Visit note: prison service, pilot wing. They want a patrol guard robot for the night shift. It drives along the cell corridor, looks into the cells and carries speech between inmates and the control room. They would take three a year. Staff numbers are falling, and the night round is what suffers.

**Site**
- Gates are 800 mm clear, and the robot must turn round in a 1.8 m corridor.
- Floors are indoor and hard, with door tracks up to 8 mm and ramps of 1:20.
- Cells lie on both sides, with a barred opening 650 to 900 mm above the floor. The camera must look in from at least 200 mm outside the robot's own flank.
- The ceiling already carries infrared position tags.
- The charging dock has two contacts, 296 mm apart and 123 mm above the floor. They reach over whatever stands in front.

**Targets**
- Height 1.5 m at most; mass 70 kg.
- 2 km/h, for eight hours on a charge, at an average draw of 90 W.
- It should visibly face whoever it speaks to, up to 80 degrees to either side.
- Inmates will shove it. It must not fall at 100 N, pushed 1.2 m up from any side.
- It must stop when it touches a person. Anyone may stop it, but only staff may restart it.
- A guard must be able to push a dead robot away without taking covers off.
- The prison's own workshop has hand tools only, and must be able to change the battery.

**Money**
They can pay about 45,000 euros each. We build special machines. At three a year there is no money for hardened moulds, and one fitter does all the assembly.

# The design

**Through the gate and into the cells**

The gate and the cells pull against each other. The camera has to stand 200 mm outside the flank on both sides, yet the robot must pass 800 mm. With a fixed camera on each side, a 666 mm body would be at least 1,066 mm wide. So I use one camera on an arm that swings round the tail: right for one row of cells, left for the other, trailing at the gates.

The arm pivots 412 mm behind the neck and the camera's face is 582 mm from the pivot. That puts it 249 mm outside the bumper's contact strip on either side. The camera hangs upright at the arm's end, with its openings 720 to 810 mm above the floor, inside the barred gap.

For turning on the spot I want two driven wheels on one axle line, with a castor before and behind. If the axle sat at the front, 100 mm ahead of the neck, the trailing camera would sweep a 2.2 m circle. With the axle 200 mm behind the neck it sweeps 1.59 m.

My sum of the parts is about 79 kg, more than the brief allows, so I size everything for 775 N.

**Drives that don't fit end to end**

A 1:20 ramp asks 775 × 0.05 = 39 N. With 3% rolling resistance it is 62 N, or 2.3 N m at each 150 mm wheel. A 100 W brushless motor with a 30:1 planetary gearhead gives 8 N m rated. The wheel turns at 71 rpm at 2 km/h, and the drive reaches 100.

In line with the wheels, two motors of 192 mm need 384 mm, and there are 374 mm between the side ribs. So they lie lengthwise, and each turns its axle through a pair of bought mitre gears in a greased bay. The mesh needs accurate bearing places in a welded frame. The dowel holes are therefore reamed after welding, from a jig in the motors' pilot bores, and a shim sets the rest.

Each motor has a spring-applied brake of 0.32 N m. Together they hold 2 × 0.32 × 30 / 0.075 = 256 N at the floor, as far as the tyres grip. A rod runs from each brake's release cam to a hole low in the tail. A guard turns it with a 7 mm square key and pushes the robot away. A switch on each cam keeps the drives off while its brake is lifted.

**Standing firm, but not rigid**

With rigid castors, an 8 mm track under the front one would lift the drive wheels nearly 5 mm and leave them spinning. Soft springs would let the body nod at every stop. I put each castor on a sprung arm that is held down on a stop and gives only upward. The spring is fitted with 26 mm × 16.7 N/mm = 434 N, which is about 240 N at the front wheel and 280 N at the rear.

At the foot of a 1:20 ramp the front wheel must rise 12.2 mm. Its arm gives 10.6, and the body pitches by at least the rest, which takes 2.4 mm or more at the rear. The price is grip: the castors then carry about 600 N, which leaves at most some 175 N on the drive wheels. At a friction of 0.5 that is 88 N of pull at best, against the 62 N needed.

Sideways the 500 mm track decides: 775 × 0.25 / 1.2 = 161 N at best, and I expect nearer 140. A slanting shove is worse, as the castors stand on the centre line. With the weight over the axle, the line from a drive wheel to the front castor is 175 mm away: 775 × 0.175 / 1.2 = 113 N at best, as the front castor's arm gives first and lets the body lean. The camera arm's own weight, 15 N m when swung out to that side, takes off another 15 × 0.7 / 1.2 = 9 N. Rollers under the rear corners, 8 mm clear of the floor, catch a shove backward.

That leaves too little for the slanting shove, so a steel skid is welded under each front corner, 18 mm up. When the front arm has given its full 10.6 mm, on a ramp or in a shove, the skids are 14.5 mm nearer the floor, or 16.2 with the castor swivelled forward. So they clear the ramp's foot, and in a shove about 1 degree of lean sets one down. Then the line from drive wheel to skid counts, 249 mm away: 775 × 0.249 / 1.2 = 161 N at best, less 13 for the arm. A skid may mark the floor when it catches.

**One turntable, used twice**

The head pans 90 degrees each way, so that the robot faces the person it speaks to. The arm swings through 180. Both use the same turned housing, hollow spindle, two 40 mm bearings, belt and 10 W gearmotor, which saves design, set-up and spares.

The arm sets the size. A 100 N pull at its nose gives 57 N m, and its own weight, an estimated 4.5 kg at about 0.34 m, adds 15. That makes 72 / 0.05 = 1,440 N at each bearing, with their middles 50 mm apart. The drive gives 3 N m rated. Even with the arm's estimated 4.5 kg all at the camera's face, it reaches 45 degrees/s in 0.4 s. At its 6 N m peak it presses on a bystander with about 10 N at the camera, and 18 N close to the robot's flank. Steel posts stop both axes, and cables pass up the 28 mm bores with free length to twist.

**Frame and skin for three a year**

The base is mainly 3 mm S235, laser cut with tabs and slots so that most of the ribs place themselves for welding. Above it, aluminium saves mass: square legs, a 6 mm plate, and 2 mm webs under the deck that lead the arm's moment to the legs. Two slotted posts carry the neck, the scanner and the chest camera.

For the large covers I weigh glass laminate against vacuum-formed ABS. Laminate needs hours of hand work on every shell, and the price and the single fitter rule that out. ABS 3 mm thick is formed on soft tools, trimmed on the router and painted. Flat covers are cut on the router too. Collar, head base, cheeks and the camera's housing would not draw, or are too detailed, so they are sintered nylon.

ABS grows with heat: over the 663 mm between the rear cover's fixings, 30 degrees make 1.8 mm. So the cover hangs from the top, and its lower rail has slots with 2.5 mm each way. The side shells also hang from above, with floating feet.

**Touch, stop, restart**

Foam bumpers wrap the front and rear corners, each with a normally closed contact strip standing 3 mm proud. Scanner and sonars have to slow the robot to 0.1 m/s near anything. The strip trips in 3 mm and the robot should stop in 9 more. The charging studs lie about 18 mm behind the front strip, so they stay clear.

Strips, stop button and brake switches act on two force-guided relays. When these drop, the drives lose torque and the brakes close. Only the key switch's sprung third position resets them.

Eight hours at 90 W is 720 Wh. A 25.6 V, 40 Ah lithium iron phosphate pack holds 1,024. It slides out on two runners, once the lower rear hatch is off, its plug is pulled and two screws are undone.

**Order of work**

The fitter welds the base, then fits castors, drives, rollers and bumpers. Frame, mast and turntables follow. Most of the electronics slide in on one tray from behind. Then come deck and head, then front, flanks, sides and tail. Battery, camera arm and hatches go on last. The body covers come off again with deck and head in place.

**Check against the brief**

- Height: met, 1,485 mm.
- Mass: missed, about 79 kg against 70. I ask the prison: may it weigh 79 kg, plus the strips and scanners named below? If not, mass must come out before release, with the springs softened in step to keep the grip. A slanting shove of 113 × 70 / 79 = 100 N at best then sets a front skid down, and on it the robot stands 161 × 70 / 79 = 143 N at best, before the arm's share. The model below still has the full 79 kg and the springs set for it.
- Gate: met, 666 mm with the arm trailing. The arm then stands 245 mm behind the rear strip. Flank strips built like the bumpers, 36 mm of foam and 3 mm proud, make it 2 × (330 + 39) = 738 mm, which still passes, but with 31 mm a side the steering must be proved.
- Turning: met, 1.59 m, or 1.67 with the same 39 mm on the arm's nose.
- View into cells: met on both sides as drawn, 249 mm out. The flank strips leave 582 − 369 = 213 mm, to be checked again once their thickness is settled. What the camera shows of a dark cell is to be tested.
- Speed: met, with 71 of 100 rpm used.
- Eight hours at 90 W: the pack suffices, with 1,024 Wh against 720, but the draw isn't shown. Computer, converters and brakes can take 2.9 × 25.6 = 74 W, and rolling 13 more before losses. The average must be worked out and measured on a round.
- Tracks and ramps: the travel suffices; grip is to be tested, and at a crawl it falls short. To climb an 8 mm edge, the front castor takes at least 240 × 0.785 = 188 N. The rear one then carries 160, so the drive wheels pull (775 − 400) × 0.5 = 188 N at best, with nothing left for rolling. A larger front castor or a softer spring must be worked out before release. The drive wheels' own climb takes a friction of just over 0.5, so their tyres must be shown to grip better than that. The anti-tip rollers, 8 mm up, may brush the highest tracks and must go higher, with the backward shove worked out again. A 1:12 ramp is beyond it.
- 100 N shove: to be tested, also with the arm out. Slantwise is the weak direction, and there the front skids must catch it.
- Stop on touch: missed in part. The flanks, the arm and the head have no contact strip, and the head's light band stands 69 mm ahead of the front one. The foam does not cover a blow at full speed. All three need strips on foam in the same stop chain, and safety-rated scanners front and rear must trip the relays if the robot is still fast within its stopping distance of a person. Still to be worked out are the strips' seats on covers that come off, their sockets on the power board, and the scanners' places, mass and draw. The model below has none of this yet, and no robot goes to the prison without these strips and scanners.
- Stop by anyone, restart by staff: met, with a button on the back and the key.
- Moving a dead robot: one key and no covers off. The push on the level is 775 × 0.03 = 23 N plus the drag of both gearheads, which has yet to be measured.
- Facing the speaker: met, 90 degrees each way.
- Speech: loudspeaker, two microphones and a wireless link are in the model; how clearly they carry it through the bars needs a trial.
- Dock and ceiling tags: the dock is met, with the studs at 296 and 123 mm. A sensor looks up through the crown of the visor, but has yet to read the prison's own tags.
- Battery change with hand tools: met.
- Price: not costed, which must be done before release. Formed shells, the shared turntable, self-placing ribs and bought drives serve it.

design.py (build123d, millimetres) builds the pieces and their assembly, and ends with product, the parts list, where each made piece names the folder of its shop programs. Its other words: bodies: what moves as one, the first standing still; joins: how the copies of a body hold; joints: a tree, each at 0 in the pose drawn; stops: copies that meet at the end of a range; couples: gears, screws, belts and cables; rolls: how it runs on the floor; springs: their two ends; order: each copy with the way it comes from, and how far; show: about six seconds of the product at work; along: threaded on before the wire is fixed; yearly: how many are made in a year; spec: the ratings, loads, sizes and flows of such a product; drives: what moves each axis; harnesses: wires and cables with their ends, holds and runs, cut to length. Part 1 of 4:

FILE: design.py
"""Prison corridor patrol robot. The origin is on the floor under the neck; the robot faces -Y and its left is +X."""
import math
from collections import defaultdict
from contextlib import contextmanager
from functools import cache
from itertools import accumulate, pairwise

from build123d import *


# ---- Skin
WALL = 3  # formed ABS and printed covers
BOND = 0.15  # glue line
LAYER = WALL + BOND  # from one shell's face to the face of the shell that it laps
SEAM = 1
DRAFT = 2
FAR = 1600  # longer than any piece
SILL_Z, SKIRT_Z, DECK_Z = 36, 72, 797

# Rows: z, half width, front y, widest y, back y, fullness in front, fullness behind, narrowing toward the back
TORSO = [(60, 286, -180, 25, 200, 6, 3.5, 0), (280, 279, -174, 25, 200, 5.9, 3.5, 0), (490, 266, -166, 25, 198, 5.2, 3.5, 0), (670, 253, -161, 25, 195, 3.7, 3.5, 0),
         (830, 233, -153, 25, 190, 2.9, 3.5, 0), (1000, 194, -132, 25, 168, 2.7, 3.3, 0), (1100, 163, -115, 20, 142, 2.8, 3.1, 0), (1177, 135, -103, 15, 118, 3, 3, 0)]
SHIELD = [(760, 190, -154, -45, 0, 2, 2, 0), (900, 172, -157, -45, 0, 2, 2, 0), (1000, 140, -159, -45, 0, 2, 2, 0), (1100, 104, -160, -45, 0, 2, 2, 0)]
TRUNK = [(20, 330, -82, 34, 725, 6, 12, 0.13), (280, 330, -76, 40, 726, 6, 12, 0.13), (550, 326, -28, 88, 722, 5.5, 12, 0.13), (830, 314, 62, 178, 706, 4.5, 12, 0.13)]
TRUNK_EDGE = 34  # radius round the deck
SIDE_X = 228  # the side shells meet the deck and the rear cover here
DECK_Y = (102, 650)
COLLAR_Z, COLLAR_TOP, COLLAR_EDGE = 1146, 1177, 14
NECK_D = 146
CHEST_Y, APRON_Y = -30, -89  # rear edges of the chest and of the black front shell
APRON_TOP = 880
WAIST_Z, WAIST_HALF, WAIST_W = 505, 236, 2  # the seam across the black front
CHEST_ARC = [(91, 515), (104, 585), (119, 665), (142, 748), (166, 808), (190, 835)]  # x, z
CHEST_SCREW = (0, 563)  # x, z
CHEST_WING = (228, 930)  # under the flank
WINDOW_AT, WINDOW_LEAN = (0, -120, 1068), 38  # the chest window's upper edge, and its lean from upright
WINDOW_W, WINDOW_H, WINDOW_T = 166, 58, 2
CHEST_EYE = (64, 24, 1044)  # opening behind the window: width, height, z
LENS_X, LENS_D = 12, 10
BACK_X = 100  # half width of the torso's back hatch
FLANK_FRONT = [(-136, SKIRT_Z), (-132, 300), (-124, 500), (-114, 680), (-102, 835), (-83, 930), (-64, 1030)]  # y, z
FLANK_ARCH = [(-40, 1100), (-8, 1128), (24, 1135), (58, 1122), (86, 1080), (108, 965), (122, 800)]
BEAD = [(-64, 1038, 3), (-58, 1066, 5), (-44, 1101, 6), (-27, 1121, 6), (-9, 1131, 6), (24, 1138, 6), (59, 1125, 5), (78, 1104, 3)]  # round the top of the flank: y, z, radius
FLANK_EYE = [(84, 800), (60, 880), (10, 901), (-38, 868), (-69, 640), (-94, 345), (-69, 300), (-77, 170), (-77, 0)]
FLANK_EYE_RADII = [0, 50, 50, 50, 600, 80, 0, 300, 0]
HIP_EDGE = [(-70, 285), (-51, 420), (-23, 550), (8, 660), (31, 730), (41, 761), (53, 780), (70, 792), (95, DECK_Z + SEAM)]  # where the torso meets the side shell: y, z
HIP_FRONT = [(CHEST_Y + SEAM / 2, 880), (-58, 835), (-82, 640), (-104, 400), (-104, 285)]  # under the flank
PANEL_Z, PANEL_HALF = (174, 486), (225, 220)
NOTCH_Z, NOTCH_HALF = 310, (50, 83)
LOUVRES = [(280, 242), (247, 236), (213, 226)]  # z, length
LOUVRE_W = 4
SONAR_X, SONAR_Z, SONAR_PITCH, SONAR_D = 145, 304, 22, 12
KEY_AT = (-153, 408)
CONTACT_X, CONTACT_Z = 148, 123
NICHE_Z, NICHE_HALF, NICHE_Y = (402, 482), (58, 73), -100  # the scanner's niche
BAY = [(66, 322), (372, 322), (468, 394), (860, 398), (860, 684), (112, 646)]  # the recess in the side shell, at the shell's face: y, z
BAY_RADII = [26, 30, 30, 20, 20, 56]
BAY_DEPTH, BAY_SLOPE, BAY_ROOT, BAY_EDGE, RECESS_EDGE = 13, 0.45, 5, 9, 11
BAY_FACE, BAY_YAW = (336, 66), 4.5  # the side's chord: x and y at its front, degrees of taper
SIDE_PANEL = [(76, 332), (370, 327), (465, 398), (670, 407), (730, 440), (730, 640), (600, 661), (300, 648), (121, 634)]
SIDE_PANEL_RADII = [26, 28, 32, 60, 0, 0, 200, 500, 56]
VENT_Y, VENT_Z, VENT_W = 478, 494, 30  # slot in the white side panel
SIDE_HOLE, SIDE_HOLE_D = (505, 254), 6  # y, z
SILL_Y = (30, 60, 375, 435)  # the side shell drops between the two bumpers
HATCH_Y, HATCH_HALF, HATCH_H, HATCH_Z = 704, 186, 236, (538, 248)  # the two rear hatches, to the electronics and to the battery
BEACON_AT, BEACON_D, BEACON_Z = (270, 146), 62, (802, 869)
BEACON_RING, BEACON_FLUTES = 12, 12

# Head: side profile (y, z), and its scale about HEAD_MID at each x
HEAD = [(-235, 1278), (-217, 1232), (-177, 1203), (-92, 1198), (-5, 1199), (58, 1217), (104, 1275), (130, 1355), (133, 1420), (110, 1462), (60, 1480), (-10, 1472), (-90, 1447), (-151, 1414), (-199, 1369), (-226, 1323)]
HEAD_MID = (-35, 1305)
HEAD_ROWS = [(0, 1.03), (34, 1.03), (68, 1.02), (94, 1), (110, 0.96), (123, 0.89), (133, 0.79), (141, 0.66), (147, 0.5), (151, 0.3), (153, 0.08)]
VISOR_X, VISOR_Y = 95, 90
EAR = [(-178, 1286), (-156, 1322), (-124, 1354), (-84, 1380), (-22, 1400), (42, 1409), (108, 1408), (102, 1375), (83, 1337), (55, 1297), (19, 1259), (-14, 1237), (-84, 1230), (-150, 1227), (-174, 1245)]
EAR_RIM, EAR_Z, EAR_BAR = 8, 1336, 28
BAND_Z, BAND_H = 1266, 32
BAND_HALF, BAND_FRONT, BAND_MID, BAND_END, BAND_TIP = 153, -264, -150, -196, -148
BAND_FULL, BAND_FLUTES, BAND_PLAIN = 2.6, 17, 0.17  # the share of its edge, at each end, that has no flutes
FAIRING = [(104, -214, 24), (147, -197, 15)]  # the swelling of the cheek that takes the band's end: x, front y, half height
FAIRING_END, EAR_BREAK, TIP_H = -105, 42, (18, 6)
FAIRING_LIP, BAND_PLAY = 136, 0.3  # the lips over and under the band end square at this x

# Camera pod, drawn along -X from its pivot
POD_Y, POD_Z = 412, 804
POD_HALF, POD_END, POD_EDGE, POD_NOSE, POD_DRAFT = 112, -570, 30, 88, 3
POD_TOP = (934, 960)  # at the nose and at the hub
POD_CHIN = [(POD_END, 870), (POD_END, 656), (-492, 612), (-432, 612), (-400, 870)]  # x, z
CAP_X, CAP_HALF, CAP_Z = -500, 97, 816
CAP_WALL, CAP_GLUE = 2, 1.5  # the cover's wall varies, so the cap is bedded in a gap-filling glue on four pads that are sanded to fit
CAP_PADS = [(CAP_X - 12, 65), (CAP_X - 12, -65)], [(60, CAP_Z + 14), (-60, CAP_Z + 14)]
DEPTH_CAMERA, DEPTH_X, DEPTH_Z = (44, 76, 204), -582, 665  # size, front face, underside

UP, DOWN, LEFT, RIGHT, FORE, AFT = (0, 0, 1), (0, 0, -1), (1, 0, 0), (-1, 0, 0), (0, -1, 0), (0, 1, 0)
HANDS = {"left": 1, "right": -1}


def both(*points):
    """Points on the left, and their twins on the right."""
    return [(hand * u, *rest) for hand in (1, -1) for u, *rest in points]


def square(u, v, du, dv):
    return [(u + i * du / 2, v + j * dv / 2) for i in (1, -1) for j in (1, -1)]


def circle(count, diameter, first=0, u=0, v=0):
    return [(u + diameter / 2 * math.cos(turn), v + diameter / 2 * math.sin(turn)) for k in range(count) for turn in [math.radians(first + 360 * k / count)]]


# ---- Holes for standard parts
CLEAR = {3: 3.4, 4: 4.5, 5: 5.5, 6: 6.6, 8: 9, 10: 11}  # ISO 273
CLINCH = {3: 4.2, 4: 5.4, 5: 6.4, 6: 8.7}
INSERT = {3: (4, 6), 4: (5, 8)}  # hole, length
BUSHING, BUSHING_HOLE = 12, 12.2  # M12x1 panel bushings
STOP_HOLE, STOP_SEAT = 22.3, 5  # IEC 60947-5-1
BEND = 1.5

# ---- Base frame
RIB, PAN_T, RIB_Z, FLOOR_Z = 3, 1.5, (31, 152), 155
RIB_X, END_Y, GEAR_Y = 187, (-149, 672), (145, 255)  # inner faces of the ribs
FRAME_HALF, BASE_Y = 222, (-157, 680)
TAB_L, TAB_PLAY, TAB_Z = 20, 0.1, (55, 128)  # tabs and slots place the ribs for welding
SIDE_TABS = (-10, 200, 560)
HEEL_Y, HEEL_Z = (580, 610, 640), 19  # the side ribs' heels carry the anti-tip rollers
RIB_WINDOWS = [(y, 92) for y in (-80, 10, 95, 350, 440, 530, 620)]
END_WINDOW = [(72, 78), (130, 78), (130, 106), (174, 106), (174, 140), (72, 140)]  # x, z
BASE_EARS = [((-285, 285), (45, 105)), ((-285, 285), (355, 415))]
BASE_WINDOWS = [((-165, 165), (150, 250)), *(((-42, 42), y) for y in ((-125, -10), (56, 122), (285, 462), (528, 650))),
                *(((hand * x, hand * 178), y) for hand in (1, -1) for x, y in ((62, (-120, -48)), (62, (68, 122)), (111, (407, 570)), (111, (595, 650))))]
LID_SCREWS = both((150, 134), (150, 266))

# ---- Wheel drive
AXLE_Y, WHEEL_D, WHEEL_W, TRACK, RIM_D = 200, 150, 40, 500, 120
RIM_LIP, TYRE_BORE = 2, 116  # the free tyre is 147 across, and grows to 150 on its rim
AXLE_Z = WHEEL_D / 2
AXLE_D, AXLE_FIT, AXLE_TAP = 20, 19.98, 22
MOTOR_X, MOTOR_TURN = 105, 70  # each motor is turned so that its brake's release lies outboard
DRIVER_HOLE = 63  # in the gear rib, facing each motor's screws
MITRE_MODULE, MITRE_TEETH, MITRE_FACE, MITRE_BACK, MITRE_LENGTH = 2.5, 24, 14, 50, 28
UNIT_SIDE, UNIT_BOLTS, UNIT_RING = 86, 64, (2, 33)  # UCF204; its inner ring's ends, from the rib
UNIT_DOWELS, DOWEL_D, SHIM = [(18, 36), (18, -36)], 5, 0.5  # dowels and a shim fix the mesh of the mitre gears
GEARHEAD_BOLTS, GEARHEAD_PILOT, GEARHEAD_SHAFT = 52, 40, 14
KEY, KEY_SEAT = (22, 6), 3.5  # DIN 6885 A 6x6x22
HUB_X, HUB_L = RIB_X + RIB + UNIT_RING[1], 32
SHOULDER_X = (RIB / 2 + UNIT_RING[1] + 1, MOTOR_X + MITRE_BACK - MITRE_LENGTH)
AXLE_X = (4, HUB_X + HUB_L - 1)
KEY_X = (SHOULDER_X[1] + MITRE_LENGTH / 2, HUB_X + 15)
SPACER_L = RIB_X + RIB + UNIT_RING[0] - MOTOR_X - MITRE_BACK - SHIM
RIM_Z = (TRACK / 2 - WHEEL_W / 2 - HUB_X, TRACK / 2 + WHEEL_W / 2 - HUB_X)
HUB_HOLES, HUB_HOLE_D = circle(6, 76, 30), 24

# ---- Brake release: a quarter turn of a cabinet key, through the rear cover, lifts a brake and opens the stop loop
CAM_R, CAM_Z, CAM_HUB = 44, (-172, -144), (18, 16)  # from the motor's axis and face; the hub's diameter and length
ROD_D, ROD_L, ROD_SQUARE, ROD_SQUARE_L, KEYHOLE_D = 10, 286, 7, 12, 18  # both ends fit a 7 mm square key
ROD_AT = (MOTOR_X + CAM_R * math.sin(math.radians(MOTOR_TURN)), AXLE_Z + CAM_R * math.cos(math.radians(MOTOR_TURN)))  # x, z

# ---- Castors on sprung arms; y runs along an arm from its pivot
CASTOR_Y = {"front": -72, "rear": 540}
CASTOR_D, CASTOR_H, CASTOR_TRAIL, CASTOR_BOLTS = 75, 100, 28, square(0, 0, 56, 56)
ARM_T, ARM_HALF, ARM_L, ARM_Y, ARM_Z = 4, 48.5, 180, (-16, 224), (40, 77)
ARM_NUTS = [(x, ARM_L + y) for x, y in CASTOR_BOLTS]
PIVOT_Z, PIN_D, PIN_TAP, BUSH_D = 65, 10, 14, 12
ARM_SLOT_R, ARM_SWING = 85, 4  # a second pin runs in a slot of the arm, and stops it
CASTOR_RIB_X, CASTOR_RIB_H = 50, 22
SPRING_D, SPRING_WIRE, SPRING_COILS, SPRING_FREE = 50, 4.8, 3.5, 68  # wire to EN 10270-1 DH, ends closed and ground
SEAT_T, SEAT_H, SEAT_NOSE = 3, 18, 16
SPRING_Z = (CASTOR_H + ARM_T + SEAT_T, RIB_Z[1] - SEAT_T)
SPRING_FITTED = SPRING_Z[1] - SPRING_Z[0]
# Both arms are held down on their stops, the front wheel with 240 N and the rear with 280 N, so the body stands firm under braking.
# They give only to keep the drive wheels down at a 10 mm sill or the foot of a 1:16 ramp. Way from the pivot, place of the spring, ends of the ribs:
ARMS = {"front": (-1, 85, (END_Y[0], GEAR_Y[0] - RIB)), "rear": (1, 135, (GEAR_Y[1] + RIB, END_Y[1]))}

# ---- Anti-tip rollers under the rear corners, clear of a level floor; a bar ties their ribs together
ROLLER_X, ROLLER_Y, ROLLER_D, ROLLER_W, ROLLER_SLEEVE, ROLLER_LIFT = 235, 622, 50, 18, 22, 8
ROLLER_Z = ROLLER_LIFT + ROLLER_D / 2
TIE_BAR_D, TIE_BAR_TAP, ROLLER_SPACER_L = 18, 26, ROLLER_X - ROLLER_SLEEVE / 2 - RIB_X - RIB

# ---- Skids under the front corners catch a slanting shove, and clear the foot of a 1:20 ramp
SKID_Y, SKID_LIFT, SKID_X = -134, 18, (236, 218)  # the outer edge's x at the foot and at the base plate

# ---- Bumpers: half width, outer face, ends and corner radius
BUMPER_Z, BUMPER_EDGE = (43, 68), 6
BUMPERS = {"front": (330, -192, 22, 135), "rear": (318, 746, 520, 130)}
BUMPER_MID = sum(BUMPER_Z) / 2
# Foam on a rail, with a contact strip standing proud of a rebate in its face. The strip trips in 3 mm, and lies 16 or more ahead of the body
# that follows it; scanner and sonars slow the robot to 0.1 m/s near anything, from which it stops in 9 more
FOAM, STRIP, STRIP_PROUD, STRIP_END = 36, (8, 16), 3, 28
RAIL_T, RAIL_STRAIGHT, RAIL_BEND, RAIL_TAB, RAIL_SCREW_X = 4, 197, 10, 44, 160
LEAD_HOLE, LEAD_Y = 10, 40

# ---- Battery, equipment frame and mast
BATTERY, BATTERY_Y = (170, 330, 175), 445
RUNNER_X, RUNNER_W, RUNNER_T, RUNNER_Y = 98, 22, 6, (280, 676)  # the pack slides out of the lower hatch on two runners
BATTERY_EARS = both((RUNNER_X, -125), (RUNNER_X, 55))
RUNNER_STUDS, RUNNER_SCREWS, STUD_D, STUD_H = both((RUNNER_X, 294)), both((RUNNER_X, 664)), 10, 10
RUNNER_TAPS, RUNNER_HOLE = [(0, BATTERY_Y + y) for _, y in BATTERY_EARS[:2]], (0, RUNNER_SCREWS[0][1])
LEG, LEG_WALL, LEG_X, LEG_Y, FOOT_T, FOOT_PITCH = 25, 2, 203, (115, 615), 5, 56
PLATE_T, FRAME_Z, NECK_Z = 6, 749, 1114  # tops of the two turntable plates
LEG_L = FRAME_Z - PLATE_T - FLOOR_Z - FOOT_T
FOOT_SCREWS = both(*((LEG_X, y + way * FOOT_PITCH / 2) for y in LEG_Y for way in (1, -1)))
BEARER_Z, BEARER_T, BEARER_L, TRAY_MOUNT_X = 370, 4, 2 * LEG_X - LEG, 140
MAST, MAST_X, MAST_Y, MAST_CORE, MAST_TAP = 30, 85, 10, 6.8, 22
MAST_L = NECK_Z - PLATE_T - FLOOR_Z
MAST_SLOT = [(15, 4.1), (12.8, 4.1), (12.8, 8.2), (10.2, 8.2), (6, 4)]  # half of a slot 8
GUSSET_T, GUSSET_Z, GUSSET_FOOT = 3, (30, 85), [(20, 35), (20, -35)]
GUSSET_SCREWS = both(*((MAST_X + MAST / 2 + u, MAST_Y + v) for u, v in GUSSET_FOOT))
FRAME_WINDOWS = [((-MAST_X - 16, MAST_X + 16), (-90, 62)), ((-165, 165), (95, 190)), ((-165, 165), (224, 315)), ((-140, 140), (545, 612)), ((75, 140), (335, 525)), ((-140, -75), (335, 525))]
# Half-lapped webs, pegged and stitch-welded on the frame plate, carry the deck and lead the pod's moment to the legs
GRID_T, GRID_H, GRID_END, GRID_HOLE_D, GRID_PEG = 2, DECK_Z - WALL - FRAME_Z, 6, 22, (7, 5)
CROSS_Y, CROSS_HOLES = (220, 320, 530, 618), (25, 100, 140)
STRINGERS = {"inner": (60, (CROSS_Y[0] - GRID_END, CROSS_Y[-1] + GRID_END), (350, 470), (250, 290, 370, 425, 480, 574)),  # x, ends, pegs, holes
             "outer": (180, (110, 646), (160, 574), (145, 185, 250, 290, 365, 405, 445, 485, 574))}
BACK_FOOT, BACK_SCREWS = both((70, 207)), both((40, NECK_Z - PLATE_T / 2))
DECK_SCREWS = both((162, 410), (162, 605)) + BACK_FOOT
NECK_PLATE = ((-118, 118), (-76, 112))
COLLAR_SCREWS = circle(4, 120, 45)

# ---- Lugs bonded into the shells: x, y, z of the foot, and its screws
LUG_T, LUG_H, LUG_BOSS = 6, 28, (11, 10)
FRONT_RAIL_SCREWS = both((110, -135))
# A side shell hangs by its deck rail alone, which is screwed to the frame plate through two wells under the deck. Its top lies on the rail's
# ledge while a gap-filling glue sets. The sill rail floats over the base plate, and its two plain pegs only keep the shell's foot in
PEGS, PEG_D, PEG_SLIDE, SILL_FLOAT = [(268, 64), (268, 374)], 10, 12, 4
WELLS, WELL_D, WELL_BORE, WELL_HOLE, WELL_GAP, DECK_PLUG_D = [(205, 225), (205, 535)], 26, 22, 8, 3, 20
LEDGE_X = (232, 236)
LUGS = {"front rail": ((-130, 130), (-FAR, -122), FLOOR_Z, []),
        "chest lug": ((-75, 75), (-FAR, -54), NECK_Z, both((63, -65))),
        "sill rail": ((255, FAR), (50, 390), FLOOR_Z + SILL_FLOAT, []),
        "deck rail": ((190, FAR), (200, 560), FRAME_Z, []),
        "hip lug": ((170, FAR), (-22, 20), FRAME_Z, [(183, -1)]),
        "tail lug": ((-130, 130), (630, FAR), FRAME_Z, both((110, 642)))}
LUG_WINDOWS = {"deck rail": [(x, y) for x in ((202, 226), (242, 268)) for y in ((246, 372), (388, 514))], "sill rail": [((268, 300), (92, 346))], "tail lug": [((-90, 90), (642, 686))]}
TAIL_RAIL_SCREWS, TAIL_RAIL_H, TAIL_FLOAT, DRIVER_BORE = both((62, 86)), 26, 2.5, 10  # the rear cover hangs by its lug; its rail has upright slots
SHOULDER_SCREWS = [(MAST_X, 1020), (MAST_X, 1056)]  # x, z on the back of the mast
FOOT_LUG_SCREW = (205, -72)

# ---- Turntable of neck and pod; z from the top of its plate
BALL_BORE, BALL_D, BALL_W = 40, 62, 12  # 6908
BALL_SEAT = BALL_D - 0.02
HOUSING_Z, HOUSING_D, HOUSING_FLANGE, HOUSING_SCREWS = (-20, 42), 72, (100, 6), circle(6, 86)
BALL_GAP = HOUSING_Z[1] - HOUSING_Z[0] - 2 * BALL_W
SPINDLE_Z, SPINDLE_BORE, SPINDLE_PILOT, SPINDLE_FLAT = (-54, 55), 28, 36, 18.5
SPINDLE_THREAD = (-41, 1.5)  # M40 ends here; pitch
FLANGE_D, FLANGE_T, FLANGE_BOLTS = 72, 10, 60
DOWEL_AT = (0, -FLANGE_BOLTS / 2)
BELT_PITCH, BELT_TEETH, BELT_CENTRES, BELT_Z, BELT_W = 5, (16, 48), 81, -34, 9  # HTD 330-5M
PULLEY_R = [teeth * BELT_PITCH / math.tau - 0.57 for teeth in BELT_TEETH]
FLAG_Z, FLAG_T = -42, 2
STOP_Y, STOP_ANGLE = {"pod": -75, "head": 61}, 95  # the stop post, and the turn each way until it is met
STOP_D, STOP_L, STOP_FOOT, STOP_TAP = 12, 74, (20, 44), 18
CRADLE_Z, CRADLE_T, CRADLE_SCREWS = -55, 3, both((48, BELT_CENTRES))
GEARMOTOR_SCREWS, HOME_Y = circle(4, 28, 45), 42

# ---- Electronics
TRAY_T, TRAY_HALF, TRAY_Y = 2, 182, (95, 640)
MOUNT_H, MOUNT_STUD = 15, 12
TRAY_Z = BEARER_Z + MOUNT_H + TRAY_T
TRAY_TIES = {"battery": (-120, 605), "rear bumper": (120, 590), "front bumper": (150, 590), "aisle rear": (72, 345), "aisle front": (72, 235), "mast": (30, 108), "scanner": (-110, 108),
             **{f"{side} {name}": (hand * 162, y) for side, hand in HANDS.items() for name, y in (("rear", 420), ("middle", 280), ("front", 140))}}
WALL_TIES = {"rear": (360, 414), "middle": (240, 414), "front": (120, 414)}
COMPUTER, COMPUTER_AT, COMPUTER_EARS = (190, 140, 55), (-45, 265), square(0, 0, 204, 100)
RADIO, RADIO_AT, RADIO_EARS = (70, 90, 28), (115, 265), [(0, 52), (0, -52)]
DRIVER, DRIVER_AT, DRIVER_EARS = (60, 90, 28), (150, 345), [(0, 52), (0, -52)]
BOARD, BOARD_T, BOARD_HOLES, STANDOFF = (140, 100), 1.6, square(0, 0, 130, 90) + [(0, 0)], 10
BOARD_AT = {"Power board": (-80, 495), "Control board": (80, 495)}
BOARD_Z = TRAY_Z - TRAY_T + STANDOFF
SWITCH_Y, SWITCH_Z, BREAKER_X, FAN_X, FAN_BOLTS = 636, 432, -50, 45, 50
SWITCH_SCREWS = both((88, 612))
STOP_AT, TAIL_SENSOR_Z = (0, 1010), sum(HATCH_Z) / 2  # the stop button stands above the pod's sweep, the rear sensors below it
HATCH_HOLES = square(0, 0, 2 * HATCH_HALF - 28, HATCH_H - 60)
HATCH_SCREWS = [(x, middle + z) for middle in HATCH_Z for x, z in HATCH_HOLES]
HATCH_RIM = 26
CONTACT_L, CONTACT_TAP = 32, 12
SPEAKER_Y, SPEAKER_Z, SPEAKER_BOLTS = -152, 247, 62
SCANNER_Y, SCANNER_SCREWS = -136, [(20, 20), (-20, -20)]
SHELF_T, SHELF_Z, SHELF_END, SHELF_SCREWS = 3, NICHE_Z[0] - WALL, SCANNER_Y - 25, both((MAST_X, 420), (MAST_X, 446))
NICHE_GAP = 2  # the niche stands free of the front shell
EYE_Y, SENSOR_PITCH = -76, 22  # front of the chest camera's bracket; the small sensors' two screws

# ---- Inside the head and the pod
HEAD_Z, HEAD_FLOOR_Z, FELT_T = 1194, 1208, 2
HEAD_FRAME_Y, HEAD_FRAME_T, HEAD_FRAME_HALF = (-150, 52), 3, 40
HEAD_CAMERA_Z, HEAD_TIE_Z = 1332, 1290
CEILING_Y, CEILING_Z, CEILING_HOLE = 68, 1434, 20  # the ceiling sensor looks straight up, through the crown of the visor
MICROPHONE_AT, MICROPHONE_D = (133, -35, EAR_Z), 14
HEAD_CAMERA, CAMERA_LENS = (32, 32, 22), 16  # the lens is as long as it is wide
HOOD_VIEW, HOOD_L, HOOD_GRIP, SHADE_T = (90, 64), 52, 12, 2  # degrees across and up
WEB_T, CHEEK_SCREWS = 8, [(-95, EAR_Z), (25, EAR_Z)]
WEB_WINDOWS = [[(-160, 1220), (40, 1224), (102, 1322), (-184, 1322)], [(-186, 1350), (108, 1350), (100, 1456), (-10, 1452), (-130, 1404)]]
WEB_X = VISOR_X - SEAM / 2  # the webs' outer faces
VISOR_RAIL, VISOR_RAIL_T = [(-140, 1388), (-80, 1428), (-5, 1453), (72, 1456), (72, 1520), (-175, 1520), (-175, 1420)], 10
VISOR_SCREWS = [(-143, 1403), (58, 1467)]
BEZEL_DEPTH = 1.5
EAR_HOLES = [(y, EAR_Z) for y in range(MICROPHONE_AT[1] - 5, MICROPHONE_AT[1] + 6, 5)]
BAND_BACK, BAND_SCREWS = -210, both((55, -218))
# The light board lies in a sawn slot in the band's back, with one LED behind each segment: the saw, its path, and the slot's floor and roof
LIGHT_SAW, LIGHT_PATH, LIGHT_SLOT = 120, [(-74, -184), (0, -194), (74, -184)], (14, 18)
BEAM_T, BEAM_HALF, BEAM_END, BEAM_TIES = 3, 103, -528, (-150, -285, -420)
HUB_PLATE_R, HUB_PLATE_END, HUB_PLATE_SCREWS = BEAM_HALF - 12, -115, square(-90, 0, 30, 164)
CHIN_SCREWS, POD_SCREWS = square(-478, 0, 72, 170), square(-368, 0, 44, 160)
HANGER_SCREWS, DEPTH_SCREWS = [(-505, 18), (-505, -18)], [(0, 700), (0, 770)]


# ---- Shared features
def block(x, y, z):
    """A box between two values on each axis."""
    return Solid.make_box(*(abs(b - a) for a, b in (x, y, z)), Plane((min(x), min(y), min(z))))


def prism(sketch, plane, start, end):
    """A sketch laid on a plane and drawn out from start to end along the plane's normal."""
    with BuildPart() as part:
        extrude(plane.offset(start) * sketch, end - start, dir=plane.z_dir)
    return part.part


def rounded(corners, radii):
    """A polygon with a radius at each corner (0: sharp)."""
    with BuildSketch() as sketch:
        Polygon(*corners, align=None)
        for corner, radius in zip(corners, radii if isinstance(radii, list) else [radii] * len(corners)):
            if radius:
                fillet(sketch.vertices().sort_by_distance((*corner, 0))[0], radius)
    return sketch.sketch


def traced(*runs):
    """A face bounded by runs of points: three or more give a spline, and straight lines join the runs."""
    with BuildSketch() as sketch:
        with BuildLine():
            for run, following in zip(runs, runs[1:] + runs[:1]):
                if len(run) > 1:
                    (Spline if len(run) > 2 else Line)(*run)
                Line(run[-1], following[0])
        make_face()
    return sketch.sketch


def grown(sketch, amount):
    with BuildSketch() as wider:
        add(sketch)
        offset(amount=amount)
    return wider.sketch


def widened(corners, amount):
    """The corners of an anticlockwise polygon whose sides have moved outward."""
    points = [Vector(*corner) for corner in corners]
    normals = [(b - a).normalized().cross(Vector(0, 0, 1)) for a, b in zip(points, points[1:] + points[:1])]
    return [tuple(p + (m + n) * (amount / (1 + m.dot(n))))[:2] for p, m, n in zip(points, normals[-1:] + normals, normals)]


def across(points):
    """The other half of an outline that is symmetric in its first coordinate."""
    return [(-u, v) for u, v in reversed(points)]


def other_hand(piece):
    with BuildPart() as part:
        add(piece.mirror(Plane.YZ))
    return part.part


def ring_of(points):
    """A smooth closed curve through points."""
    return Wire([Edge.make_spline(points, periodic=True, parameters=list(range(len(points) + 1)))])


def row_point(row, angle):
    z, half, front, mid, back, full_front, full_back, narrowing = row
    cos, sin = math.cos(angle), math.sin(angle)
    depth, power = (back - mid, full_back) if sin > 0 else (mid - front, full_front)
    reach = (abs(cos) ** power + abs(sin) ** power) ** (-1 / power)
    return Vector(half * reach * cos * (1 - narrowing * max(reach * sin, 0) ** 2), mid + depth * reach * sin, z)


def row_at(rows, z):
    """The row at height z, on the one smooth curve through a few rows."""
    weights = [math.prod((z - other[0]) / (row[0] - other[0]) for other in rows if other is not row) for row in rows]
    return [sum(weight * value for weight, value in zip(weights, column)) for column in zip(*rows)]


def capped(rows, top, edge, rim):
    """Rows that turn over an edge radius and rise with the draft to height top, rim further in."""
    slope, turns = math.tan(math.radians(DRAFT)), [math.radians((90 - DRAFT) * k / 6) for k in range(7)]
    foot = top - rim * slope - edge
    steps = [(foot - (foot - rows[0][0]) * (k / 8) ** 2, 0) for k in range(8, 0, -1)]
    steps += [(foot + edge * math.sin(turn), edge * (1 - math.cos(turn))) for turn in turns]
    steps += [(foot + edge + rim * share * slope, edge + rim * share) for share in (0.12, 0.3, 0.6, 1)]
    return [(z, half - shrink, front + shrink, mid + shrink / 2, back - shrink, *shape) for height, shrink in steps for z, half, front, mid, back, *shape in [row_at(rows, height)]]


def skinned(rings, inset):
    """A smooth solid through rings of points, with its surface moved inward by inset."""
    grid = []
    if len(rings) > 2:
        knots = [0, *accumulate(sum((b - a).length for a, b in zip(*pair)) / len(pair[0]) for pair in pairwise(rings))]
        columns = [Edge.make_spline(list(column), parameters=knots).geom_adaptor() for column in zip(*rings)]
        stations = [a + (b - a) * k / 3 for a, b in pairwise(knots) for k in range(3)] + knots[-1:]
        rings = [[Vector(column.Value(station)) for column in columns] for station in stations]
    for before, ring, after in zip(rings[:1] + rings, rings, rings[1:] + rings[-1:]):
        moved = [point - (ring[(k + 1) % len(ring)] - ring[k - 1]).cross(after[k] - before[k]).normalized() * inset for k, point in enumerate(ring)]
        if ring is before or ring is after:
            end = Plane(moved[0], z_dir=(ring[5] - ring[0]).cross(ring[15] - ring[0]))
            moved = [point.project_to_plane(end) for point in moved]
        grid.append(moved + moved[:1])
    skin = Face.make_surface_from_array_of_points(grid, tol=0.02, min_deg=3, max_deg=3)
    return Solid(Shell([skin, *(Face(Wire([rim])) for rim in skin.edges() if (rim @ 0 - rim @ 1).length < 0.1)]))


def lofted(rows, inset, count=72, seam=90):
    """An upright body through rows."""
    return skinned([[row_point(row, math.radians(seam) + math.tau * k / count) for k in range(count)] for row in rows], inset)


def turned(profile):
    """A profile of (r, z) revolved about Z."""
    with BuildPart() as part:
        with BuildSketch(Plane.XZ):
            Polygon(*profile, align=None)
        revolve(axis=Axis.Z)
    return part.part


def folded(line, thickness, plane, start, end):
    """Sheet bent along a mid line, with an inner radius of one and a half thicknesses."""
    with BuildSketch() as section:
        with BuildLine():
            FilletPolyline(*line, radius=BEND * thickness + thickness / 2)
        trace(line_width=thickness)
    return prism(section.sketch, plane, start, end)


def pins(points, diameter, start=-FAR, end=FAR, plane=Plane.XY):
    """Cylinders at points of a plane: bosses when added, holes when taken away."""
    with BuildSketch() as circles:
        with Locations(*points):
            Circle(diameter / 2)
    return prism(circles.sketch, plane, start, end)


def panes(spans, radius):
    """Rounded rectangles, each between (u0, u1) and (v0, v1)."""
    with BuildSketch() as sketch:
        for u, v in spans:
            with Locations((sum(u) / 2, sum(v) / 2)):
                RectangleRounded(abs(u[1] - u[0]), abs(v[1] - v[0]), radius)
    return sketch.sketch


def sector(radius, first, last):
    """A slice of a disc between two angles."""
    with BuildSketch() as sketch:
        with BuildLine():
            arc = CenterArc((0, 0), radius, first, last - first)
            Polyline(arc @ 1, (0, 0), arc @ 0)
        make_face()
    return sketch.sketch


def facing(point, way):
    """A place whose Z points the given way and whose X is level."""
    level = Vector(UP).cross(Vector(way))
    return Location(Plane(point, x_dir=level if level.length > 1e-6 else LEFT, z_dir=way))


def seat(body, x, z, way):
    """The place on a body's front or rear at x and z, with Z along the outward normal."""
    point, normal = max(body.find_intersection_points(Axis((x, 0, z), way)), key=lambda hit: hit[0].dot(Vector(way)))
    return facing(point, normal)


def bore(place, diameter):
    """A hole through a shell, square to its face."""
    return place * Solid.make_cylinder(diameter / 2, 30, Plane.XY.offset(-15))


# ---- The bodies that the shells are cut from; inset 0 is the outer face
@cache
def torso(inset):
    return lofted(TORSO, inset)


WINDOW_PLANE = Plane(Location(WINDOW_AT, (90 - WINDOW_LEAN, 0, 0)))


@cache
def chest_body(inset):
    """The torso with the shield that swells from the chest and carries the window."""
    with BuildPart() as part:
        add(lofted(SHIELD, inset, 36))
        split(bisect_by=WINDOW_PLANE.offset(-inset), keep=Keep.BOTTOM)
        add(torso(inset))
    return part.part


def collar_body(inset):
    return lofted(capped(TORSO[-3:], COLLAR_TOP, COLLAR_EDGE, 12), inset)


@cache
def trunk(inset):
    """The rear body."""
    return lofted(capped(TRUNK, DECK_Z + 1, TRUNK_EDGE, 70), inset, 96, seam=-90)


@cache
def bay(wider):
    """The bevelled walls of the side recess."""
    chord = Plane(Location((*BAY_FACE, 0), (0, 0, BAY_YAW)) * Pos(0, -BAY_FACE[1]) * Location(Plane.YZ))
    with BuildPart() as part:
        sections = []
        for out in (30, -80):
            radii = [radius + (-wider if k == 2 else wider) for k, radius in enumerate(BAY_RADII)]
            sections.append(chord.offset(out) * rounded(widened(BAY, out * BAY_SLOPE + wider * math.hypot(1, BAY_SLOPE)), radii))
        loft(sections, ruled=True)
    return part.part


@cache
def side_body(inset):
    with BuildPart() as part:
        add(trunk(inset))
        add(bay(inset) - trunk(BAY_DEPTH + inset), mode=Mode.SUBTRACT)
        split(bisect_by=Plane.YZ.offset(SIDE_X - 8))
        for rank, radius in ((-1, BAY_EDGE - inset), (-2, BAY_ROOT + inset)):  # the skin, and the floor of the recess
            face = part.faces().filter_by(GeomType.BSPLINE).sort_by(SortBy.AREA)[rank]
            fillet([edge for edge in face.edges() if edge.center().X > SIDE_X and SKIRT_Z < edge.center().Z < FRAME_Z], radius)
    return part.part


@cache
def rear_body(inset):
    """The tail, with a flat seat for the hatches"""
    with BuildPart() as part:
        add(trunk(inset))
        for out in (0, 40):
            with BuildSketch(Plane.XZ.offset(inset - HATCH_Y - out)):
                with Locations((0, sum(HATCH_Z) / 2)):
                    flare = 3 + out * 0.8 + inset / 2
                    RectangleRounded(2 * (HATCH_HALF + flare), HATCH_Z[0] - HATCH_Z[1] + HATCH_H + 2 * flare, 20 + flare)
        loft(ruled=True, mode=Mode.SUBTRACT)
        fillet([edge for edge in part.edges(Select.NEW) if edge.center().Y > HATCH_Y], RECESS_EDGE - inset)
    return part.part


@cache
def head(inset):
    profile = ring_of([Vector(0, y - HEAD_MID[0], z - HEAD_MID[1]) for y, z in HEAD[4:] + HEAD[:4]])
    rows = [(-x, size) for x, size in HEAD_ROWS[:0:-1]] + HEAD_ROWS
    return skinned([[Vector(x, *HEAD_MID) + profile @ (k / 40) * size for k in range(40)] for x, size in rows], inset)


@cache
def pod_body(inset):
    """The pod's beam: round at the hub, falling gently to a rounded nose."""
    low, lean = POD_Z - 20, math.tan(math.radians(POD_DRAFT))
    side = [(POD_END, low), (2 * POD_HALF, low), (2 * POD_HALF, POD_TOP[1]), (POD_END + lean * (POD_TOP[0] - low), POD_TOP[0])]
    with BuildPart() as part:
        with BuildSketch(Plane.XY.offset(low)):
            with Locations((POD_END / 2 - 10, 0)):
                SlotCenterToCenter(20 - POD_END, 2 * (POD_HALF - inset + 20 * lean))
        extrude(amount=200, taper=POD_DRAFT)
        add(prism(rounded(widened(side, -inset), [0, 0, 0, POD_NOSE - inset]), Plane.XZ, -FAR, FAR), mode=Mode.INTERSECT)
        crown = [face for face in part.faces() if abs(face.normal_at().Y) < 0.01 and face.center().X < 0 and face.center().Z > POD_Z]
        edges = [edge for face in crown for edge in face.edges()]
        fillet([edge for edge in edges if edges.count(edge) == 1 and edge.center().Z > POD_Z], POD_EDGE - inset)
    return part.part


@cache
def chin_body(inset):
    """The camera housing that hangs under the pod's nose."""
    corners = widened(POD_CHIN, -inset)
    with BuildPart() as part:
        add(prism(rounded(corners, [0, 34 - inset, 90 - inset, 34 - inset, 0]), Plane.XZ, inset - POD_HALF, POD_HALF - inset))
        fillet([edge for face in part.faces().filter_by(Axis.Y) for edge in face.edges() if edge.center().Z < POD_Z], POD_EDGE - inset)
        split(bisect_by=Plane.XY.offset(POD_Z), keep=Keep.BOTTOM)
    return part.part


def shell_of(body, keep, inset=0, wall=WALL):
    """The part of a body's skin that lies inside keep."""
    with BuildPart() as part:
        add(body(inset))
        add(keep, mode=Mode.INTERSECT)
        add(body(inset + wall), mode=Mode.SUBTRACT)
    return part.part


@cache
def seats():
    """Where the fittings sit on the shells."""
    return {"sonar": [seat(torso(0), x, z, FORE) for x, z in both((SONAR_X, SONAR_Z))], "key": seat(torso(0), *KEY_AT, FORE),
            "contact": [seat(torso(LAYER), x, z, FORE) for x, z in both((CONTACT_X, CONTACT_Z))], "chest screw": seat(torso(0), *CHEST_SCREW, FORE),
            "stop": seat(torso(0), *STOP_AT, AFT) * Pos(0, 0, 1), "camera": facing((0, HATCH_Y, TAIL_SENSOR_Z), AFT),
            "tail sonar": [facing((x, HATCH_Y, z), AFT) for x, z in both((SONAR_X, TAIL_SENSOR_Z))]}


def sonar_holes(name, play):
    return [(place * Pos(x, 0), SONAR_D + play) for place in seats()[name] for x in (SONAR_PITCH / 2, -SONAR_PITCH / 2)]


def panel_holes():
    return sonar_holes("sonar", 0.3) + [(seats()["key"], BUSHING_HOLE)]


def chest_hole():
    return seats()["chest screw"], CLEAR[4]


def apron_holes():
    """Sonars and key switch sit in the panel alone, and pass the shell behind it with room to spare."""
    return sonar_holes("sonar", 4) + [(seats()["key"], 2 * BUSHING), (seats()["chest screw"], CLEAR[5])] + [(place, BUSHING_HOLE) for place in seats()["contact"]]


def tail_holes():
    screws = [(facing((x, HATCH_Y, z), AFT), CLEAR[4]) for x, z in HATCH_SCREWS]
    tools = [(facing(seat(trunk(0), x, z, AFT).position, AFT), d) for points, d in ((TAIL_RAIL_SCREWS, DRIVER_BORE), (both(ROD_AT), KEYHOLE_D)) for x, z in points]
    return [(seats()["camera"], BUSHING_HOLE)] + sonar_holes("tail sonar", 0.3) + screws + tools


def louvres(width):
    with BuildSketch() as slots:
        for z, length in LOUVRES:
            with Locations((0, z)):
                SlotCenterToCenter(length, width)
    return slots.sketch


def niche_outline(wider):
    corners = [(NICHE_HALF[0], NICHE_Z[0]), (NICHE_HALF[1], NICHE_Z[1])]
    return rounded(widened(corners + across(corners), wider), 6 + wider)


def chest_outline():
    wing = [CHEST_WING, (CHEST_WING[0], COLLAR_Z)]
    with BuildSketch() as outline:
        add(traced(CHEST_ARC, wing, across(wing), across(CHEST_ARC)))
        with Locations((0, CHEST_EYE[2])):
            SlotOverall(*CHEST_EYE[:2], mode=Mode.SUBTRACT)
    return outline.sketch


def make_chest():
    with BuildPart() as part:
        add(shell_of(chest_body, prism(chest_outline(), Plane.XZ, -CHEST_Y, FAR)))
        add(bore(*chest_hole()), mode=Mode.SUBTRACT)
    return part.part


def apron_outline():
    with BuildSketch() as outline:
        add(panes([((-400, 400), (SKIRT_Z, APRON_TOP))], 1))
        add([niche_outline(0), louvres(2 * LOUVRE_W)], mode=Mode.SUBTRACT)
    return outline.sketch


def make_front_shell():
    waist = prism(Pos(0, WAIST_Z) * SlotOverall(2 * WAIST_HALF, WAIST_W), Plane.XZ, 0, FAR)
    with BuildPart() as part:
        add(shell_of(torso, prism(apron_outline(), Plane.XZ, -APRON_Y, FAR), LAYER))
        add([bore(*hole) for hole in apron_holes()], mode=Mode.SUBTRACT)
        add(waist - torso(LAYER + WAIST_W / 2), mode=Mode.SUBTRACT)
    return part.part


def panel_outline():
    half = [*zip(PANEL_HALF, PANEL_Z), (NOTCH_HALF[1], PANEL_Z[1]), (NOTCH_HALF[0], NOTCH_Z)]
    return rounded(half + across(half), [6, 6, 6, 14, 14, 6, 6, 6]) - louvres(LOUVRE_W)


def make_front_panel():
    with BuildPart() as part:
        add(shell_of(torso, prism(panel_outline(), Plane.XZ, 0, FAR)))
        add([bore(*hole) for hole in panel_holes()], mode=Mode.SUBTRACT)
    return part.part


def flank_outline():
    eye = rounded(FLANK_EYE + [(200, 0), (200, FLANK_EYE[0][1])], FLANK_EYE_RADII + [0, 0])
    return traced(FLANK_FRONT + FLANK_ARCH, [(FLANK_ARCH[-1][0], SKIRT_Z)]) - eye


@cache
def make_flank_left():
    return shell_of(torso, prism(flank_outline(), Plane.YZ, 0, FAR), -LAYER)


def make_flank_right():
    return other_hand(make_flank_left())


def torso_side_outline():
    return traced(HIP_EDGE, [(250, DECK_Z + SEAM), (250, COLLAR_Z)], [(HIP_FRONT[0][0], COLLAR_Z)], *([corner] for corner in HIP_FRONT))


@cache
def make_torso_side_left():
    return shell_of(torso, prism(torso_side_outline(), Plane.YZ, BACK_X + SEAM / 2, FAR))


def make_torso_side_right():
    return other_hand(make_torso_side_left())


def side_outline():
    sill = list(zip(SILL_Y, (SKIRT_Z, SILL_Z, SILL_Z, SKIRT_Z)))
    return rounded([(-200, SKIRT_Z), *sill, (900, SKIRT_Z), (900, 900), (-200, 900)], 12) - panes([((135, 440), (405, 612))], 30)


def side_holes(hand):
    face = max(point.X for point, _ in trunk(0).find_intersection_points(Axis((0, *SIDE_HOLE), LEFT)))
    return [(Pos(hand * BEACON_AT[0], BEACON_AT[1], DECK_Z), BUSHING_HOLE), (facing((hand * face, *SIDE_HOLE), (hand, 0, 0)), SIDE_HOLE_D)]


@cache
def make_side_shell_left():
    with BuildPart() as part:
        add(shell_of(side_body, prism(side_outline(), Plane.YZ, SIDE_X + SEAM / 2, FAR)))
        add([bore(*hole) for hole in side_holes(1)], mode=Mode.SUBTRACT)
    return part.part


def make_side_shell_right():
    return other_hand(make_side_shell_left())


def side_panel_outline():
    vent = [(900, VENT_Z - VENT_W / 2), (VENT_Y, VENT_Z - VENT_W / 2), (VENT_Y, VENT_Z + VENT_W / 2), (900, VENT_Z + VENT_W / 2)]
    return rounded(SIDE_PANEL, SIDE_PANEL_RADII) - rounded(vent, VENT_W / 2 - 1)


@cache
def make_side_panel_left():
    return shell_of(trunk, prism(side_panel_outline(), Plane.YZ, SIDE_X + SEAM / 2, FAR), BAY_DEPTH - LAYER)


def make_side_panel_right():
    return other_hand(make_side_panel_left())


def tail_outline():
    half = (HATCH_H - HATCH_RIM) / 2
    openings = [((HATCH_RIM - HATCH_HALF, HATCH_HALF - HATCH_RIM), (z - half, z + half)) for z in HATCH_Z]
    return rounded(both((SIDE_X - SEAM / 2, SKIRT_Z))[::-1] + both((SIDE_X - SEAM / 2, 900)), 0) - panes(openings, 15)


def make_rear_cover():
    with BuildPart() as part:
        add(shell_of(rear_body, prism(tail_outline(), Plane.XZ, -FAR, -DECK_Y[1] - SEAM / 2)))
        add([bore(*hole) for hole in tail_holes()], mode=Mode.SUBTRACT)
    return part.part


def pod_outline():
    half = DEPTH_CAMERA[1] / 2 + SEAM
    return panes([((-700, 200), (-200, 200))], 1) - panes([((-800, DEPTH_X + DEPTH_CAMERA[0] + 12), (-half, half))], 11)


def make_pod_cover():
    return shell_of(pod_body, prism(pod_outline(), Plane.XY, POD_Z, FAR))


def visor_hole():
    crown = max(point.Z for point, _ in head(0).find_intersection_points(Axis((0, CEILING_Y, 0), UP)))
    return Pos(0, CEILING_Y, crown), CEILING_HOLE


def make_visor():
    with BuildPart() as part:
        add(shell_of(head, block((-WEB_X, WEB_X), (-FAR, VISOR_Y - SEAM / 2), (BAND_Z + BAND_H / 2 + SEAM / 2, FAR))))
        add(bore(*visor_hole()), mode=Mode.SUBTRACT)
    return part.part


# ---- Flat covers
def make_chest_window():
    with BuildPart() as part:
        with BuildSketch():
            with BuildLine():
                arc = ThreePointArc((-WINDOW_W / 2, 0), (0, -WINDOW_H), (WINDOW_W / 2, 0))
                Line(arc @ 1, arc @ 0)
            make_face()
            slant = math.cos(math.radians(WINDOW_LEAN))
            with Locations(*both((LENS_X, (CHEST_EYE[2] - WINDOW_AT[2]) / slant + WINDOW_T))):
                SlotOverall((LENS_D + 5) / slant, LENS_D + 3, rotation=90, mode=Mode.SUBTRACT)
        extrude(amount=WINDOW_T)
    return part.part


def make_deck():
    with BuildPart() as part:
        with BuildSketch():
            add(panes([((SEAM / 2 - SIDE_X, SIDE_X - SEAM / 2), DECK_Y)], 2))
            add(panes([((-140, 140), (0, 150))], 20), mode=Mode.SUBTRACT)
        extrude(amount=WALL)
        add([pins([(0, POD_Y)], FLANGE_D + 6), pins([(0, POD_Y + STOP_Y["pod"])], STOP_D + 2), pins(DECK_SCREWS, CLEAR[4]), pins(both(*WELLS), DECK_PLUG_D)], mode=Mode.SUBTRACT)
    return part.part


def make_rear_hatch():
    with BuildPart() as part:
        with BuildSketch():
            RectangleRounded(2 * HATCH_HALF, HATCH_H, 20)
            with Locations((0, HATCH_H / 2 - 60)), GridLocations(130, 14, 2, 5):
                SlotOverall(110, 5, mode=Mode.SUBTRACT)
        extrude(amount=WALL)
        add(pins(HATCH_HOLES, CLEAR[4]), mode=Mode.SUBTRACT)
    return part.part


def make_felt_ring():
    with BuildPart() as part:
        with BuildSketch():
            Circle(NECK_D / 2)
            Circle(NECK_D / 2 - 5, mode=Mode.SUBTRACT)
        extrude(amount=FELT_T)
    return part.part


# ---- Routed pieces
def bumper_plan(end, half, face, radius, beyond=0, tip_radius=0):
    """A plan with round corners that runs from its face to the bumper's ends, or so far beyond them."""
    side = [(half, face), (half, BUMPERS[end][2] - ARMS[end][0] * beyond)]
    corners = side + across(side)
    return rounded(corners if end == "front" else corners[::-1], [radius, tip_radius, tip_radius, radius])


def rail_face(end):
    """The rail's outer face: half width, y and corner radius."""
    half = BUMPERS[end][0] - FOAM
    return half, END_Y[end == "rear"] + ARMS[end][0] * (RIB + RAIL_T), half - RAIL_STRAIGHT


def bumper_outline(end):
    half, face, _, radius = BUMPERS[end]
    return bumper_plan(end, half, face, radius, tip_radius=16) - bumper_plan(end, *rail_face(end), 1)


def strip_line(end):
    half, face, tip, radius = BUMPERS[end]
    way, depth = ARMS[end][0], STRIP[0] / 2 - STRIP_PROUD
    side = [(half - depth, tip + way * STRIP_END), (half - depth, face - way * depth)]
    with BuildLine() as line:
        FilletPolyline(*side, *across(side), radius=radius - depth)
    return line.wire()


def contact_strip(end):
    line = strip_line(end)
    with BuildPart() as part:
        with BuildSketch(Plane.XY.offset(BUMPER_Z[0])):
            SlotArc(line, STRIP[0])
        extrude(amount=STRIP[1])
    return part.part


def strip_lead(end):
    """Where the strip's lead leaves it, inward through foam and rail."""
    half, _, tip, _ = BUMPERS[end]
    return half + STRIP_PROUD - STRIP[0], tip + ARMS[end][0] * LEAD_Y, BUMPER_MID - 2

def bumper(end):
    with BuildPart() as part:
        add(prism(bumper_outline(end), Plane.XY, *BUMPER_Z))
        back = prism(bumper_plan(end, *rail_face(end)), Plane.XY, *BUMPER_Z)
        fillet([edge for edge in part.faces().sort_by(Axis.Z)[-1].edges() if back.distance_to(edge @ 0.5) > 1], BUMPER_EDGE)
        x, y, _ = strip_lead(end)
        add([contact_strip(end), block((RIB_X, x + STRIP[0] / 2), (y - STRIP[0] / 2, y + STRIP[0] / 2), (0, BUMPER_Z[0] + STRIP[1]))], mode=Mode.SUBTRACT)
    return part.part


def make_front_bumper():
    return bumper("front")


def make_rear_bumper():
    return bumper("rear")


def band_edge():
    """The light band's outer edge in plan."""
    row = (0, BAND_HALF, BAND_FRONT, BAND_MID, 0, BAND_FULL, 2, 0)
    return Edge.make_spline([row_point(row, math.radians(-180 + 10 * k)) for k in range(19)])


def band_spot(flute):
    """How far along the band's edge a flute lies; the segments lie at the halves between."""
    return BAND_PLAIN + (1 - 2 * BAND_PLAIN) * flute / (BAND_FLUTES - 1)


def behind_band():
    back = [(70, BAND_BACK), (105, BAND_END), (200, BAND_END), (200, 0)]
    return rounded(back + across(back), [20, 20, 0, 0, 0, 0, 20, 20])


def band_outline():
    with BuildSketch() as outline:
        make_face([band_edge(), Edge.make_line(band_edge() @ 1, band_edge() @ 0)])
        add(behind_band(), mode=Mode.SUBTRACT)
        with Locations(*(band_edge() @ spot + (band_edge() % spot).cross(Vector(UP)) * 3.5 for spot in map(band_spot, range(BAND_FLUTES)))):
            Circle(4.5, mode=Mode.SUBTRACT)  # flutes part the band into its bright segments
    return outline.sketch


def light_slot(play=0):
    with BuildSketch() as slot:
        SlotArc(Edge.make_three_point_arc(*LIGHT_PATH), LIGHT_SAW - 2 * play)
    return slot.sketch


def make_light_band():
    with BuildPart() as part:
        extrude(band_outline(), BAND_H, dir=UP)
        add([prism(light_slot(), Plane.XY, *LIGHT_SLOT), pins(BAND_SCREWS, CLEAR[3])], mode=Mode.SUBTRACT)
    return part.part


# ---- Printed covers
def make_collar():
    """Parted from the formed shells under it, which could not be drawn with it"""
    with BuildPart() as part:
        add(shell_of(collar_body, block((-FAR, FAR), (-FAR, FAR), (COLLAR_Z + SEAM / 2, FAR))))
        add([pins([(0, 0)], FLANGE_D + 6), pins([(0, STOP_Y["head"])], STOP_D + 2), pins(COLLAR_SCREWS, CLEAR[4])], mode=Mode.SUBTRACT)
    return part.part


def make_torso_back():
    half, edge = BACK_X - SEAM / 2, NECK_PLATE[1][1]
    with BuildPart() as part:
        add(shell_of(torso, block((-half, half), (60, FAR), (DECK_Z, COLLAR_Z))))
        add(pins(BACK_SCREWS, 14, -FAR, -edge, Plane.XZ) & torso(1))
        add(prism(panes([((-90, 90), (150, BACK_FOOT[0][1] + 10))], 10), Plane.XY, DECK_Z, DECK_Z + 4) - torso(1))
        add(seats()["stop"] * pins([(0, 0)], 44, -STOP_SEAT, 0))
        add([bore(seats()["stop"], STOP_HOLE), pins(BACK_SCREWS, CLEAR[3], plane=Plane.XZ), pins(BACK_FOOT, CLEAR[4], DECK_Z, DECK_Z + 5)], mode=Mode.SUBTRACT)
        add(pins(BACK_SCREWS, 8, -FAR, -edge - 4, Plane.XZ), mode=Mode.SUBTRACT)
    return part.part


@cache
def make_shoulder_bead_left():
    spine = [max((point for point, _ in torso(0).find_intersection_points(Axis((0, y, z), LEFT))), key=lambda point: point.X) for y, z, _ in BEAD]
    with BuildPart() as part:
        for before, point, after, (_, _, radius) in zip(spine[:1] + spine, spine, spine[1:] + spine[-1:], BEAD):
            way = (after - before).normalized()
            with BuildSketch(Plane(point, x_dir=way * way.X - Vector(LEFT), z_dir=way)):
                Circle(radius)
        loft()
        add(torso(-BOND), mode=Mode.SUBTRACT)
        add(prism(flank_outline(), Plane.YZ.shift_origin((0, -0.3, 0.4)), 0, FAR), mode=Mode.SUBTRACT)
    return part.part


def make_shoulder_bead_right():
    return other_hand(make_shoulder_bead_left())


def make_neck_ring():
    foot, skirt, rim, pilot, hole = NECK_Z + SPINDLE_Z[1], COLLAR_TOP + FELT_T, NECK_D / 2, SPINDLE_PILOT / 2, SPINDLE_BORE / 2
    free = STOP_ANGLE + math.degrees(math.asin(STOP_D / 2 / STOP_Y["head"]))
    with BuildPart() as part:
        add(turned([(pilot + 0.7, foot), (FLANGE_D / 2, foot), (FLANGE_D / 2, HEAD_Z - 4), (rim - 5, HEAD_Z - 4), (rim - 5, skirt), (rim, skirt), (rim, HEAD_Z), (pilot, HEAD_Z),
                    (pilot, HEAD_Z + 2), (pilot - 0.5, HEAD_Z + 2.5), (hole, HEAD_Z + 2.5), (hole, foot + 3), (pilot + 0.2, foot + 3), (pilot + 0.2, foot + 0.5)]))
        add(prism(sector(rim - 2, 90 + free, 450 - free), Plane.XY, skirt + 2, HEAD_Z) - pins([(0, 0)], FLANGE_D - 2))  # its ends meet the stop post
        add([pins(circle(6, FLANGE_BOLTS), CLEAR[4]), pins([DOWEL_AT], 4.2, foot, foot + 6)], mode=Mode.SUBTRACT)
    return part.part


def band_slot():
    return block((-FAR, FAR), (-FAR, BAND_END + BAND_PLAY), (BAND_Z - BAND_H / 2, BAND_Z + BAND_H / 2 + BAND_PLAY))


def make_head_base():
    """Chin, underside and back of the head, with two webs that carry visor and cheeks."""
    inner, chin = WEB_X - WEB_T, BAND_Z - BAND_H / 2
    with BuildPart() as part:
        add(head(0) & block((-WEB_X, WEB_X), (-FAR, FAR), (0, FAR)))
        add(pins([(0, 0)], NECK_D, HEAD_Z, chin))
        add(block((-FAR, FAR), (-FAR, VISOR_Y), (chin, FAR)) - head(LAYER + BOND), mode=Mode.SUBTRACT)
        add(block((-inner, inner), (-FAR, VISOR_Y), (chin, FAR)), mode=Mode.SUBTRACT)
        add(head(WALL) & block((-inner, inner), (-FAR, FAR), (0, FAR)), mode=Mode.SUBTRACT)
        add(pins([(0, 0)], NECK_D - 2 * WALL, HEAD_FLOOR_Z, chin), mode=Mode.SUBTRACT)
        add([pins([(0, 0)], NECK_D - WALL, HEAD_Z, HEAD_FLOOR_Z), pins(BAND_SCREWS, 12, chin - 30, chin) & head(1)])
        add([prism(rounded(window, 12), Plane.YZ, -FAR, FAR) for window in WEB_WINDOWS], mode=Mode.SUBTRACT)
        add([band_slot(), pins([(0, 0)], SPINDLE_PILOT + 0.4, 0, chin), pins(circle(6, FLANGE_BOLTS), CLEAR[4], 0, chin)], mode=Mode.SUBTRACT)
        add([pins(BAND_SCREWS, INSERT[3][0], chin - 10, chin), pins(CHEEK_SCREWS, INSERT[4][0], plane=Plane.YZ)], mode=Mode.SUBTRACT)
        add(pins(VISOR_SCREWS, CLEAR[4], plane=Plane.YZ), mode=Mode.SUBTRACT)
    return part.part


def make_band_shade():
    """It covers the band's top and back inside the head, and its tongue keeps the light board down"""
    half, top, play = WEB_X - WEB_T - SEAM / 2, BAND_Z + BAND_H / 2, 0.2
    low, high = top - BAND_H + LIGHT_SLOT[0] + BOARD_T + play, top - BAND_H + LIGHT_SLOT[1] - play
    with BuildPart() as part:
        add(block((-half, half), (-FAR, BAND_END), (top, top + SHADE_T)) & head(WALL + SEAM))
        add(block((-half, half), (-FAR, BAND_END), (low, top)) & prism(grown(behind_band(), -play), Plane.XY, low, top))
        add(block((-60, 60), (BAND_BACK - 4, BAND_BACK + SHADE_T), (low, high)))
        add([prism(grown(behind_band(), -play - SHADE_T), Plane.XY, 0, FAR), pins(BAND_SCREWS, CLEAR[3])], mode=Mode.SUBTRACT)
    return part.part
